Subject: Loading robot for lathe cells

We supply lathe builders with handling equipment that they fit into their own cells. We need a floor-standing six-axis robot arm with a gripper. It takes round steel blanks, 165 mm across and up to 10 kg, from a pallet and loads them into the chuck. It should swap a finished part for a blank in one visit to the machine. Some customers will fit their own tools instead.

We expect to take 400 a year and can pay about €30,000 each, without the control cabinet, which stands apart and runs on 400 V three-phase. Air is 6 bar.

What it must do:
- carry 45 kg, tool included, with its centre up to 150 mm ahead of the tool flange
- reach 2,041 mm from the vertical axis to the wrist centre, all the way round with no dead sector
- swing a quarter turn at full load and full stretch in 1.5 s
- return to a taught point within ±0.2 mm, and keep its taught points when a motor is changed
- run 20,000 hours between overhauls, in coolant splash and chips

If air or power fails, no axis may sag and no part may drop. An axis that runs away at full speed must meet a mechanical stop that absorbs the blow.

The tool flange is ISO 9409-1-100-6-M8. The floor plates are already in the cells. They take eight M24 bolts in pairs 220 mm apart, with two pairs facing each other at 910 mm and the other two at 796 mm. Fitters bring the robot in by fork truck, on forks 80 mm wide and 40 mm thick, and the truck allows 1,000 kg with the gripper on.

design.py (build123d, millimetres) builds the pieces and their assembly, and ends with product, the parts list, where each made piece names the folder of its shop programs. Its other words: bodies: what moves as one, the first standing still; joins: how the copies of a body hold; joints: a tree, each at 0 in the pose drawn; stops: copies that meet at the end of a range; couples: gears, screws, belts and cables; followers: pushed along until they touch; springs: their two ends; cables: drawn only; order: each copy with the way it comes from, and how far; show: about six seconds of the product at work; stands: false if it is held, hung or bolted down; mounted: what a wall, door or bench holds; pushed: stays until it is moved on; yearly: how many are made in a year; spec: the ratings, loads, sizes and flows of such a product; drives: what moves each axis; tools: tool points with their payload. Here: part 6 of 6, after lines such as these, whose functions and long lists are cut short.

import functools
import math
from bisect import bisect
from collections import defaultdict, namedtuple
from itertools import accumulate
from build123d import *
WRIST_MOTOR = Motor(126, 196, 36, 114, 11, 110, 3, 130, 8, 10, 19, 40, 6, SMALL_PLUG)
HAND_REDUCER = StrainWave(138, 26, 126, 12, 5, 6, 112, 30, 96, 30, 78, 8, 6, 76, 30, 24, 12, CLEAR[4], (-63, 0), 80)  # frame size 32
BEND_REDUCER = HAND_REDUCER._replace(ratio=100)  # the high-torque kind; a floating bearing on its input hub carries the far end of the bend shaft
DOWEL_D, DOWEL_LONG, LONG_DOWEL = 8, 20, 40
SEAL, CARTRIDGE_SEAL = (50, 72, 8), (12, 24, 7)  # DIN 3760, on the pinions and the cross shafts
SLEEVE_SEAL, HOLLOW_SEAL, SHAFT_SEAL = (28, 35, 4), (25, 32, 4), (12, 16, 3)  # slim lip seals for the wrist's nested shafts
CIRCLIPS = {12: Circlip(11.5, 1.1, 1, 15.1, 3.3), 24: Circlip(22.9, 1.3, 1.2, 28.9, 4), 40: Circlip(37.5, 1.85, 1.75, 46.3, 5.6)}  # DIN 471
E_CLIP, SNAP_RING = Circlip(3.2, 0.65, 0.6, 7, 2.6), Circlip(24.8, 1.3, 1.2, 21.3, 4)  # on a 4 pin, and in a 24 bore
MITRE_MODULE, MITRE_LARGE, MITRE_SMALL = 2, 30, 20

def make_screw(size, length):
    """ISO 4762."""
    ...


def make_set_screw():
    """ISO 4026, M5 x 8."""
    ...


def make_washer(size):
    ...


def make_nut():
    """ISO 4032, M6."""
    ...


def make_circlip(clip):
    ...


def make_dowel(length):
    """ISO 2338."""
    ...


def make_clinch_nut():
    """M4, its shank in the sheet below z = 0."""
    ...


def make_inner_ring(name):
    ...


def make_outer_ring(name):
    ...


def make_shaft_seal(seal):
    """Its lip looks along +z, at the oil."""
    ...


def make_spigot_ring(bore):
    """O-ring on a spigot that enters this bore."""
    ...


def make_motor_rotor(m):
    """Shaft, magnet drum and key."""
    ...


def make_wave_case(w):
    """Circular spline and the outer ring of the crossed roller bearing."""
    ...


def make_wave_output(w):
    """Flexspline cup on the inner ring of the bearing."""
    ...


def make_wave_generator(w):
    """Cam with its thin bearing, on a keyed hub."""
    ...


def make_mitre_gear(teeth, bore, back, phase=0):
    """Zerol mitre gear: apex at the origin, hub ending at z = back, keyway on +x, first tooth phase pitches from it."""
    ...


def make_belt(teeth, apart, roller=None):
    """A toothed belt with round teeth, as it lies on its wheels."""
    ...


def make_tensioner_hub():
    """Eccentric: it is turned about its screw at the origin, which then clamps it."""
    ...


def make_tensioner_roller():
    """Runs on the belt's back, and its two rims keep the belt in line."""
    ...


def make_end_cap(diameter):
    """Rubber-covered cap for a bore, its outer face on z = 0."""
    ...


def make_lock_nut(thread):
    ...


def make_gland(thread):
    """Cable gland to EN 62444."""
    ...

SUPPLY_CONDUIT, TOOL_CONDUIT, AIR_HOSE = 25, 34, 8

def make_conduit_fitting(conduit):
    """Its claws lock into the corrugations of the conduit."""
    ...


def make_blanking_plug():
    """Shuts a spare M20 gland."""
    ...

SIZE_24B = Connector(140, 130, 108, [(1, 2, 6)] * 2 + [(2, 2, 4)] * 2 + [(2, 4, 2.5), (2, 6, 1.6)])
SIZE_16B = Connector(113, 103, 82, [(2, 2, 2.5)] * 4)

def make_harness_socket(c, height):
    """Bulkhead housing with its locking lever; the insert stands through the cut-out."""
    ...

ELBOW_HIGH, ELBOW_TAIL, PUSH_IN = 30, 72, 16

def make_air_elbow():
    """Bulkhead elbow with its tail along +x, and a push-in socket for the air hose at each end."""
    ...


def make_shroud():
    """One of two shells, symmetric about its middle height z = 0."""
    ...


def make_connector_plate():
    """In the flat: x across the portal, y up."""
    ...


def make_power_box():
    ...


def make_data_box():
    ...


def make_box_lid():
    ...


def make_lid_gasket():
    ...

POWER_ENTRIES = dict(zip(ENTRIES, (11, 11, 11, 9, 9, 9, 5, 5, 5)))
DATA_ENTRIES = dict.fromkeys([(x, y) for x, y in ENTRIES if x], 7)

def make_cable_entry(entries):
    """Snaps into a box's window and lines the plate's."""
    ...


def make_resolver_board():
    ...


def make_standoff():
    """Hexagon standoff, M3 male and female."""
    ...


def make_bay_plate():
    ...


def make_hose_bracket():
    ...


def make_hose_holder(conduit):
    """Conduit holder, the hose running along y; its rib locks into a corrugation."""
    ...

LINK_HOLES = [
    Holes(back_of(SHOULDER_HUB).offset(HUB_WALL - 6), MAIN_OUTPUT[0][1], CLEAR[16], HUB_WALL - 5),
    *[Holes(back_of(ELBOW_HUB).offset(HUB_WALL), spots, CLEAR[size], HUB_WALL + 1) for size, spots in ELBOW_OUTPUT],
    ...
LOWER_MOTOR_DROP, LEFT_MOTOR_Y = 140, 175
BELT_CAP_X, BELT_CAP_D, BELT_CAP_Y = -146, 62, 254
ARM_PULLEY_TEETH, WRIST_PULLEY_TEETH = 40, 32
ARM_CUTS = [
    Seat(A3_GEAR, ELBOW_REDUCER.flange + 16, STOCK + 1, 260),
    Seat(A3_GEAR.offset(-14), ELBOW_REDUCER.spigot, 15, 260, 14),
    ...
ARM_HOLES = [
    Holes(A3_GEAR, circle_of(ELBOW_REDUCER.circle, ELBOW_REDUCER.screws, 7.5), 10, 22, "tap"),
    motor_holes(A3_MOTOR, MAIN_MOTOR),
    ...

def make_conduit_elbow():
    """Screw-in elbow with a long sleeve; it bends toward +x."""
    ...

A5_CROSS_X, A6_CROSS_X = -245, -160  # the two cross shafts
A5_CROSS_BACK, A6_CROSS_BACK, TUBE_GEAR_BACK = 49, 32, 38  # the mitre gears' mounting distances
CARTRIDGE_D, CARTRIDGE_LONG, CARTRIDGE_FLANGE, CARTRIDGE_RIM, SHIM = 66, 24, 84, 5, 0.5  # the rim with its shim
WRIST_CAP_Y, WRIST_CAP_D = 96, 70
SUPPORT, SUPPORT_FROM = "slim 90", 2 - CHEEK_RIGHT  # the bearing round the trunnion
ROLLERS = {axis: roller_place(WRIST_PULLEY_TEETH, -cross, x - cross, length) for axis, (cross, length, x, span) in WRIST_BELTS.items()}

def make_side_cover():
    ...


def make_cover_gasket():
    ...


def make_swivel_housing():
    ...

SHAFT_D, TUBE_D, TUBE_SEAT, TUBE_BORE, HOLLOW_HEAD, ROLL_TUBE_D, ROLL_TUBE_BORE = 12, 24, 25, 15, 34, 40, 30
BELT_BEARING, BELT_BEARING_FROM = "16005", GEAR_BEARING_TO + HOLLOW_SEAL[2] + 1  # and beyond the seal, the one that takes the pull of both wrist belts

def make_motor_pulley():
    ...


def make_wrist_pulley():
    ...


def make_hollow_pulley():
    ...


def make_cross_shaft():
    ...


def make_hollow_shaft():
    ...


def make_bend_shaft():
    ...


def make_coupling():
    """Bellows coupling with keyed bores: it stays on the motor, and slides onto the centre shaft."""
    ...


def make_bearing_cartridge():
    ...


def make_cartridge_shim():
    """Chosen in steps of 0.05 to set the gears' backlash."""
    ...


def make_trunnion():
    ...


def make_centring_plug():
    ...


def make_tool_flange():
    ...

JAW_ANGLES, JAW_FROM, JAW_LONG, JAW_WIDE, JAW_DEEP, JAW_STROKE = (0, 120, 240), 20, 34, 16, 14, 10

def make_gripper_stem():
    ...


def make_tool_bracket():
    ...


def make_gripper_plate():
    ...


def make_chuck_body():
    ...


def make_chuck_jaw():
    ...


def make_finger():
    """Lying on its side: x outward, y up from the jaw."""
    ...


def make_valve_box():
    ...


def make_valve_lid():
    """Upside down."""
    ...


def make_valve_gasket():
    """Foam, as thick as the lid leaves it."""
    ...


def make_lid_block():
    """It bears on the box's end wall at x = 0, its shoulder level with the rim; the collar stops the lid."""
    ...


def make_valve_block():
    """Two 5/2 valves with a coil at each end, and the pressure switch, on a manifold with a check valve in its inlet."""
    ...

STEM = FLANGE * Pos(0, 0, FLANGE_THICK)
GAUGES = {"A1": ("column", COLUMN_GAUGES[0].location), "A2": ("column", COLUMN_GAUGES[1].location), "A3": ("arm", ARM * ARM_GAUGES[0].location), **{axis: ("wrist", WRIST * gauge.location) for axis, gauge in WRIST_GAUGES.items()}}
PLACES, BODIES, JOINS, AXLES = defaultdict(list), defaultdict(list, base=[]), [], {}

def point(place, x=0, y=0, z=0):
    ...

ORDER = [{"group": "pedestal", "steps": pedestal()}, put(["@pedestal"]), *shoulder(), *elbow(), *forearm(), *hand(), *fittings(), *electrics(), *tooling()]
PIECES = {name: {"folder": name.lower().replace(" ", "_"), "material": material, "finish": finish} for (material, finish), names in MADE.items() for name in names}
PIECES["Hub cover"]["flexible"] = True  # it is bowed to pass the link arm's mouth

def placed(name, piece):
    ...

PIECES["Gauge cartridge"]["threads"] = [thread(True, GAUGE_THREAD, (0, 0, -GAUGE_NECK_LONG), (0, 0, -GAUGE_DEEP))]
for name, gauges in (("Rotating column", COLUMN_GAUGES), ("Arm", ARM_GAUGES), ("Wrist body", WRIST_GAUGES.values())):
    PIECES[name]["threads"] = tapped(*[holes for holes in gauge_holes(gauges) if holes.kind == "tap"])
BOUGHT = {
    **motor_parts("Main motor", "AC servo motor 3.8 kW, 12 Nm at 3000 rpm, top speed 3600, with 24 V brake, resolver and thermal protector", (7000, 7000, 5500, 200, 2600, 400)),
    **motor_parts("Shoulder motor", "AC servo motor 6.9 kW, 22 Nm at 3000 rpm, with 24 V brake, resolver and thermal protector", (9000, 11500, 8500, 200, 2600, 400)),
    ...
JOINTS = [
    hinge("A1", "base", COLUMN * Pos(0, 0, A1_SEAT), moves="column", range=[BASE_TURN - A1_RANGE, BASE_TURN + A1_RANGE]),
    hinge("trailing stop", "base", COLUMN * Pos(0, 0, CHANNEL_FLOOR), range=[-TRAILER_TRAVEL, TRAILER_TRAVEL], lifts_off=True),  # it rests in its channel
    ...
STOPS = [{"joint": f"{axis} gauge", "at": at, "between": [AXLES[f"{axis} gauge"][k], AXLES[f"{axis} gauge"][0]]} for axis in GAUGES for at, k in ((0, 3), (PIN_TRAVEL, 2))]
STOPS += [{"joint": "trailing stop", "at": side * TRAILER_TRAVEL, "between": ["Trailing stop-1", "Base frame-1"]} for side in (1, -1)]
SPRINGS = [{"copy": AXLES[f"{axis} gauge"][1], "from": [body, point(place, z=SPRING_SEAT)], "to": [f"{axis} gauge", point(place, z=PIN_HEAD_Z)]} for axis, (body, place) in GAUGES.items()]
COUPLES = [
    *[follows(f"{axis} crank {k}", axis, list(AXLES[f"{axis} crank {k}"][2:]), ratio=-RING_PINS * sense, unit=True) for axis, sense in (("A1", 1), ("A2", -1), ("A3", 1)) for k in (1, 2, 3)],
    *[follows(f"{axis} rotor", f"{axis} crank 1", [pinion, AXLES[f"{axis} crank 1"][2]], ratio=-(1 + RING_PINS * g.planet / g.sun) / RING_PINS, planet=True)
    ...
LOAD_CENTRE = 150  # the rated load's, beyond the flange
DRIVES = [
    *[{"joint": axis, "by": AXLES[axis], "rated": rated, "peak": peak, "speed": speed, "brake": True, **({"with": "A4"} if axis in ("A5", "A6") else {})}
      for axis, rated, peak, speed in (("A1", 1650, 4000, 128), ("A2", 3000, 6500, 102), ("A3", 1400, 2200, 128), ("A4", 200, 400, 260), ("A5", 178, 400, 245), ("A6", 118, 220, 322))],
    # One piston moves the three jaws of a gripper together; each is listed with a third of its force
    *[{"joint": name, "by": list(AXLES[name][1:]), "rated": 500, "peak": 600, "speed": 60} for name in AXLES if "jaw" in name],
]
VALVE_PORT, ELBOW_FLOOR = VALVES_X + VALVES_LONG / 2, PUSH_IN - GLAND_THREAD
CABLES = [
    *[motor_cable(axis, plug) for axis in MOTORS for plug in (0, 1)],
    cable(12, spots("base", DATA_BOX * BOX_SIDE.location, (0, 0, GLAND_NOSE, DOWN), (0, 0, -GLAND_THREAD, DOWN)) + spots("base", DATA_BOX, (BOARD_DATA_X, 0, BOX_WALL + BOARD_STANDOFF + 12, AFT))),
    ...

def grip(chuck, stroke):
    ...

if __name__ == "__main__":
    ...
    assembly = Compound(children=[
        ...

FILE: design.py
        *[place * piece for place, piece in placed("Wrist motor rotor", make_motor_rotor(WRIST_MOTOR))],  # Wrist motor rotor
        *[place * piece for place, piece in placed("Motor pulley", make_motor_pulley())],  # Motor pulley
        *[place * piece for place, piece in placed("Set screw", make_set_screw())],  # Set screw
        *[place * piece for place, piece in placed("Washer M8", make_washer(8))],  # Washer M8
        *[place * piece for place, piece in placed("A4 motor belt", make_belt(ARM_PULLEY_TEETH, LEFT_MOTOR_Y))],  # A4 motor belt
        *[place * piece for place, piece in placed("Coupling", make_coupling())],  # Coupling
        *[place * piece for place, piece in placed("Swivel housing", make_swivel_housing())],  # Swivel housing
        *[place * piece for place, piece in placed("Bearing cartridge", make_bearing_cartridge())],  # Bearing cartridge
        *[place * piece for place, piece in placed("Cartridge shim", make_cartridge_shim())],  # Cartridge shim
        *[place * piece for place, piece in placed("O-ring 66", make_spigot_ring(CARTRIDGE_D))],  # O-ring 66
        *[place * piece for place, piece in placed("Shaft seal 12x24", make_shaft_seal(CARTRIDGE_SEAL))],  # Shaft seal 12x24
        *[place * piece for place, piece in placed("Outer ring 6001", make_outer_ring("6001"))],  # Outer ring 6001
        *[place * piece for place, piece in placed("Inner ring 6001", make_inner_ring("6001"))],  # Inner ring 6001
        *[place * piece for place, piece in placed("Cross shaft", make_cross_shaft())],  # Cross shaft
        *[place * piece for place, piece in placed("Large gear", make_mitre_gear(MITRE_LARGE, SHAFT_D, A5_CROSS_BACK))],  # Large gear
        *[place * piece for place, piece in placed("Hand reducer case", make_wave_case(HAND_REDUCER))],  # Hand reducer case
        *[place * piece for place, piece in placed("Hand reducer output", make_wave_output(HAND_REDUCER))],  # Hand reducer output
        *[place * piece for place, piece in placed("Hand reducer generator", make_wave_generator(HAND_REDUCER))],  # Hand reducer generator
        *[place * piece for place, piece in placed("Tool flange", make_tool_flange())],  # Tool flange
        *[place * piece for place, piece in placed("Bend reducer case", make_wave_case(BEND_REDUCER))],  # Bend reducer case
        *[place * piece for place, piece in placed("Bend reducer output", make_wave_output(BEND_REDUCER))],  # Bend reducer output
        *[place * piece for place, piece in placed("Bend reducer generator", make_wave_generator(BEND_REDUCER))],  # Bend reducer generator
        *[place * piece for place, piece in placed("Wrist pulley", make_wrist_pulley())],  # Wrist pulley
        *[place * piece for place, piece in placed("Outer ring slim 90", make_outer_ring(SUPPORT))],  # Outer ring slim 90
        *[place * piece for place, piece in placed("Inner ring slim 90", make_inner_ring(SUPPORT))],  # Inner ring slim 90
        *[place * piece for place, piece in placed("Centring plug", make_centring_plug())],  # Centring plug
        *[place * piece for place, piece in placed("Trunnion", make_trunnion())],  # Trunnion
        *[place * piece for place, piece in placed("Shaft seal 25x32", make_shaft_seal(HOLLOW_SEAL))],  # Shaft seal 25x32
        *[place * piece for place, piece in placed("Hollow shaft", make_hollow_shaft())],  # Hollow shaft
        *[place * piece for place, piece in placed("Outer ring 16005", make_outer_ring(BELT_BEARING))],  # Outer ring 16005
        *[place * piece for place, piece in placed("Inner ring 16005", make_inner_ring(BELT_BEARING))],  # Inner ring 16005
        *[place * piece for place, piece in placed("Hollow pulley", make_hollow_pulley())],  # Hollow pulley
        *[place * piece for place, piece in placed("Bend shaft", make_bend_shaft())],  # Bend shaft
        *[place * piece for place, piece in placed("Circlip 12", make_circlip(CIRCLIPS[12]))],  # Circlip 12
        *[place * piece for place, piece in placed("Snap ring", make_circlip(SNAP_RING))],  # Snap ring
        *[place * piece for place, piece in placed("A6 wrist belt", make_belt(WRIST_PULLEY_TEETH, -A6_CROSS_X, ROLLERS["A6"]))],  # A6 wrist belt
        *[place * piece for place, piece in placed("Tensioner arm", make_tensioner_hub())],  # Tensioner arm
        *[place * piece for place, piece in placed("Tensioner roller", make_tensioner_roller())],  # Tensioner roller
        *[place * piece for place, piece in placed("A5 wrist belt", make_belt(WRIST_PULLEY_TEETH, -A5_CROSS_X, ROLLERS["A5"]))],  # A5 wrist belt
        *[place * piece for place, piece in placed("Cover gasket", make_cover_gasket())],  # Cover gasket
        *[place * piece for place, piece in placed("Side cover", make_side_cover())],  # Side cover
        *[place * piece for place, piece in placed("Wrist cap", make_end_cap(WRIST_CAP_D))],  # Wrist cap
        *[place * piece for place, piece in placed("Arm cap", make_end_cap(BELT_CAP_D))],  # Arm cap
        *[place * piece for place, piece in placed("Conduit elbow", make_conduit_elbow())],  # Conduit elbow
        *[place * piece for place, piece in placed("Bay plate", make_bay_plate())],  # Bay plate
        *[place * piece for place, piece in placed("Clinch nut", make_clinch_nut())],  # Clinch nut
        *[place * piece for place, piece in placed("Bay socket", make_harness_socket(SIZE_16B, 62))],  # Bay socket
        *[place * piece for place, piece in placed("Air elbow", make_air_elbow())],  # Air elbow
        *[place * piece for place, piece in placed("Lock nut M20", make_lock_nut(20))],  # Lock nut M20
        *[place * piece for place, piece in placed("Gland M20", make_gland(20))],  # Gland M20
        *[place * piece for place, piece in placed("Hose bracket", make_hose_bracket())],  # Hose bracket
        *[place * piece for place, piece in placed("Hose holder", make_hose_holder(SUPPLY_CONDUIT))],  # Hose holder
        *[place * piece for place, piece in placed("Connector plate", make_connector_plate())],  # Connector plate
        *[place * piece for place, piece in placed("Nut M6", make_nut())],  # Nut M6
        *[place * piece for place, piece in placed("Shroud", make_shroud())],  # Shroud
        *[place * piece for place, piece in placed("Power box", make_power_box())],  # Power box
        *[place * piece for place, piece in placed("Power cable entry", make_cable_entry(POWER_ENTRIES))],  # Power cable entry
        *[place * piece for place, piece in placed("Motor socket", make_harness_socket(SIZE_24B, 28))],  # Motor socket
        *[place * piece for place, piece in placed("Box lid", make_box_lid())],  # Box lid
        *[place * piece for place, piece in placed("Lid gasket", make_lid_gasket())],  # Lid gasket
        *[place * piece for place, piece in placed("Data box", make_data_box())],  # Data box
        *[place * piece for place, piece in placed("Data cable entry", make_cable_entry(DATA_ENTRIES))],  # Data cable entry
        *[place * piece for place, piece in placed("Blanking plug", make_blanking_plug())],  # Blanking plug
        *[place * piece for place, piece in placed("Gland M25", make_gland(25))],  # Gland M25
        *[place * piece for place, piece in placed("Lock nut M25", make_lock_nut(25))],  # Lock nut M25
        *[place * piece for place, piece in placed("Standoff", make_standoff())],  # Standoff
        *[place * piece for place, piece in placed("Resolver board", make_resolver_board())],  # Resolver board
        *[place * piece for place, piece in placed("Valve box", make_valve_box())],  # Valve box
        *[place * piece for place, piece in placed("Conduit fitting 25", make_conduit_fitting(SUPPLY_CONDUIT))],  # Conduit fitting 25
        *[place * piece for place, piece in placed("Conduit fitting 34", make_conduit_fitting(TOOL_CONDUIT))],  # Conduit fitting 34
        *[place * piece for place, piece in placed("Lock nut M32", make_lock_nut(32))],  # Lock nut M32
        *[place * piece for place, piece in placed("Valve block", make_valve_block())],  # Valve block
        *[place * piece for place, piece in placed("Gripper stem", make_gripper_stem())],  # Gripper stem
        *[place * piece for place, piece in placed("Gripper plate", make_gripper_plate())],  # Gripper plate
        *[place * piece for place, piece in placed("Long dowel", make_dowel(LONG_DOWEL))],  # Long dowel
        *[place * piece for place, piece in placed("Valve box lid", make_valve_lid())],  # Valve box lid
        *[place * piece for place, piece in placed("Valve lid gasket", make_valve_gasket())],  # Valve lid gasket
        *[place * piece for place, piece in placed("Lid block", make_lid_block())],  # Lid block
        *[place * piece for place, piece in placed("Tool bracket", make_tool_bracket())],  # Tool bracket
        *[place * piece for place, piece in placed("Tool hose holder", make_hose_holder(TOOL_CONDUIT))],  # Tool hose holder
        *[place * piece for place, piece in placed("Chuck body", make_chuck_body())],  # Chuck body
        *[place * piece for place, piece in placed("Chuck jaw", make_chuck_jaw())],  # Chuck jaw
        *[place * piece for place, piece in placed("Finger", make_finger())],  # Finger
        *[place * piece for place, piece in placed("Screw M3x8", make_screw(3, 8))],  # Screw M3x8
        *[place * piece for place, piece in placed("Screw M4x8", make_screw(4, 8))],  # Screw M4x8
        *[place * piece for place, piece in placed("Screw M4x10", make_screw(4, 10))],  # Screw M4x10
        *[place * piece for place, piece in placed("Screw M4x10 painted", make_screw(4, 10))],  # Screw M4x10 painted
        *[place * piece for place, piece in placed("Screw M4x12", make_screw(4, 12))],  # Screw M4x12
        *[place * piece for place, piece in placed("Screw M4x16", make_screw(4, 16))],  # Screw M4x16
        *[place * piece for place, piece in placed("Screw M4x25", make_screw(4, 25))],  # Screw M4x25
        *[place * piece for place, piece in placed("Screw M4x30", make_screw(4, 30))],  # Screw M4x30
        *[place * piece for place, piece in placed("Screw M4x50", make_screw(4, 50))],  # Screw M4x50
        *[place * piece for place, piece in placed("Screw M5x12 painted", make_screw(5, 12))],  # Screw M5x12 painted
        *[place * piece for place, piece in placed("Screw M5x20 painted", make_screw(5, 20))],  # Screw M5x20 painted
        *[place * piece for place, piece in placed("Screw M5x20", make_screw(5, 20))],  # Screw M5x20
        *[place * piece for place, piece in placed("Screw M5x30 painted", make_screw(5, 30))],  # Screw M5x30 painted
        *[place * piece for place, piece in placed("Screw M6x8", make_screw(6, 8))],  # Screw M6x8
        *[place * piece for place, piece in placed("Screw M6x10", make_screw(6, 10))],  # Screw M6x10
        *[place * piece for place, piece in placed("Screw M6x12", make_screw(6, 12))],  # Screw M6x12
        *[place * piece for place, piece in placed("Screw M6x16", make_screw(6, 16))],  # Screw M6x16
        *[place * piece for place, piece in placed("Screw M6x20", make_screw(6, 20))],  # Screw M6x20
        *[place * piece for place, piece in placed("Screw M6x25", make_screw(6, 25))],  # Screw M6x25
        *[place * piece for place, piece in placed("Screw M6x35 painted", make_screw(6, 35))],  # Screw M6x35 painted
        *[place * piece for place, piece in placed("Screw M6x45", make_screw(6, 45))],  # Screw M6x45
        *[place * piece for place, piece in placed("Screw M6x60", make_screw(6, 60))],  # Screw M6x60
        *[place * piece for place, piece in placed("Screw M6x65 painted", make_screw(6, 65))],  # Screw M6x65 painted
        *[place * piece for place, piece in placed("Screw M8x12", make_screw(8, 12))],  # Screw M8x12
        *[place * piece for place, piece in placed("Screw M8x16", make_screw(8, 16))],  # Screw M8x16
        *[place * piece for place, piece in placed("Screw M8x25", make_screw(8, 25))],  # Screw M8x25
        *[place * piece for place, piece in placed("Screw M8x30", make_screw(8, 30))],  # Screw M8x30
        *[place * piece for place, piece in placed("Screw M8x35", make_screw(8, 35))],  # Screw M8x35
        *[place * piece for place, piece in placed("Screw M8x40", make_screw(8, 40))],  # Screw M8x40
        *[place * piece for place, piece in placed("Screw M10x40 painted", make_screw(10, 40))],  # Screw M10x40 painted
        *[place * piece for place, piece in placed("Screw M10x45 painted", make_screw(10, 45))],  # Screw M10x45 painted
        *[place * piece for place, piece in placed("Screw M10x70", make_screw(10, 70))],  # Screw M10x70
        *[place * piece for place, piece in placed("Screw M10x130", make_screw(10, 130))],  # Screw M10x130
        *[place * piece for place, piece in placed("Screw M12x30", make_screw(12, 30))],  # Screw M12x30
        *[place * piece for place, piece in placed("Screw M16x40", make_screw(16, 40))],  # Screw M16x40
        *[place * piece for place, piece in placed("Screw M16x50", make_screw(16, 50))],  # Screw M16x50
        *[place * piece for place, piece in placed("Screw M16x55 painted", make_screw(16, 55))],  # Screw M16x55 painted
        *[place * piece for place, piece in placed("Screw M16x80", make_screw(16, 80))],  # Screw M16x80
    ])

product = {
    "name": "KR 45/2 six-axis robot",
    "yearly": 400,
    "pieces": {**PIECES, **BOUGHT},
    "bodies": dict(BODIES),
    "joins": JOINS,
    "joints": JOINTS,
    "stops": STOPS,
    "springs": SPRINGS,
    "followers": [{"joint": "trailing stop", "between": ["Trailing stop-1", "Stop dog-1"], "pushed": True}],
    "couples": COUPLES,
    "drives": DRIVES,
    "tools": [{"on": "Tool flange-1", "at": point(STEM, z=LOAD_CENTRE), "payload_kg": 45}],
    "cables": CABLES,
    "order": ORDER,
    "show": [
        {"move": {"A1": 40, "A2": 85, "A3": -15, "A4": 0, "A5": -37, "A6": 0, **grip("lower", JAW_STROKE)}, "seconds": 1.6},
        {"move": grip("lower", 0), "seconds": 0.4},
        {"move": {"A1": 130, "A2": 45, "A3": -25, "A4": 90, "A5": 50, "A6": -90}, "seconds": 1.6},
        {"move": {"A2": 70, "A3": -55, "A6": 90, **grip("upper", JAW_STROKE)}, "seconds": 1},
        {"move": {"A1": 0, "A2": 0, "A3": 0, "A4": 0, "A5": 0, "A6": 0, **grip("upper", 0)}, "seconds": 1.6},
    ],
    "stands": False,
    "mounted": ["Base frame-1"],
    "spec": {
        "grams": 960000, "volts": 400, "mates": [["Tool flange-1", "PCD 100"]],  # 946 kg, and about 14 kg of cables and hoses; some 27 kg of oil come on top
        "flows": [{"of": "air", "bar": 6, "in": point(elbow, ELBOW_TAIL - PUSH_IN - AIR_HOSE, 0, ELBOW_HIGH), "out": point(elbow, z=ELBOW_FLOOR + AIR_HOSE), "bore": AIR_HOSE - 2} for elbow in PLACES["Air elbow"]],
    },
}
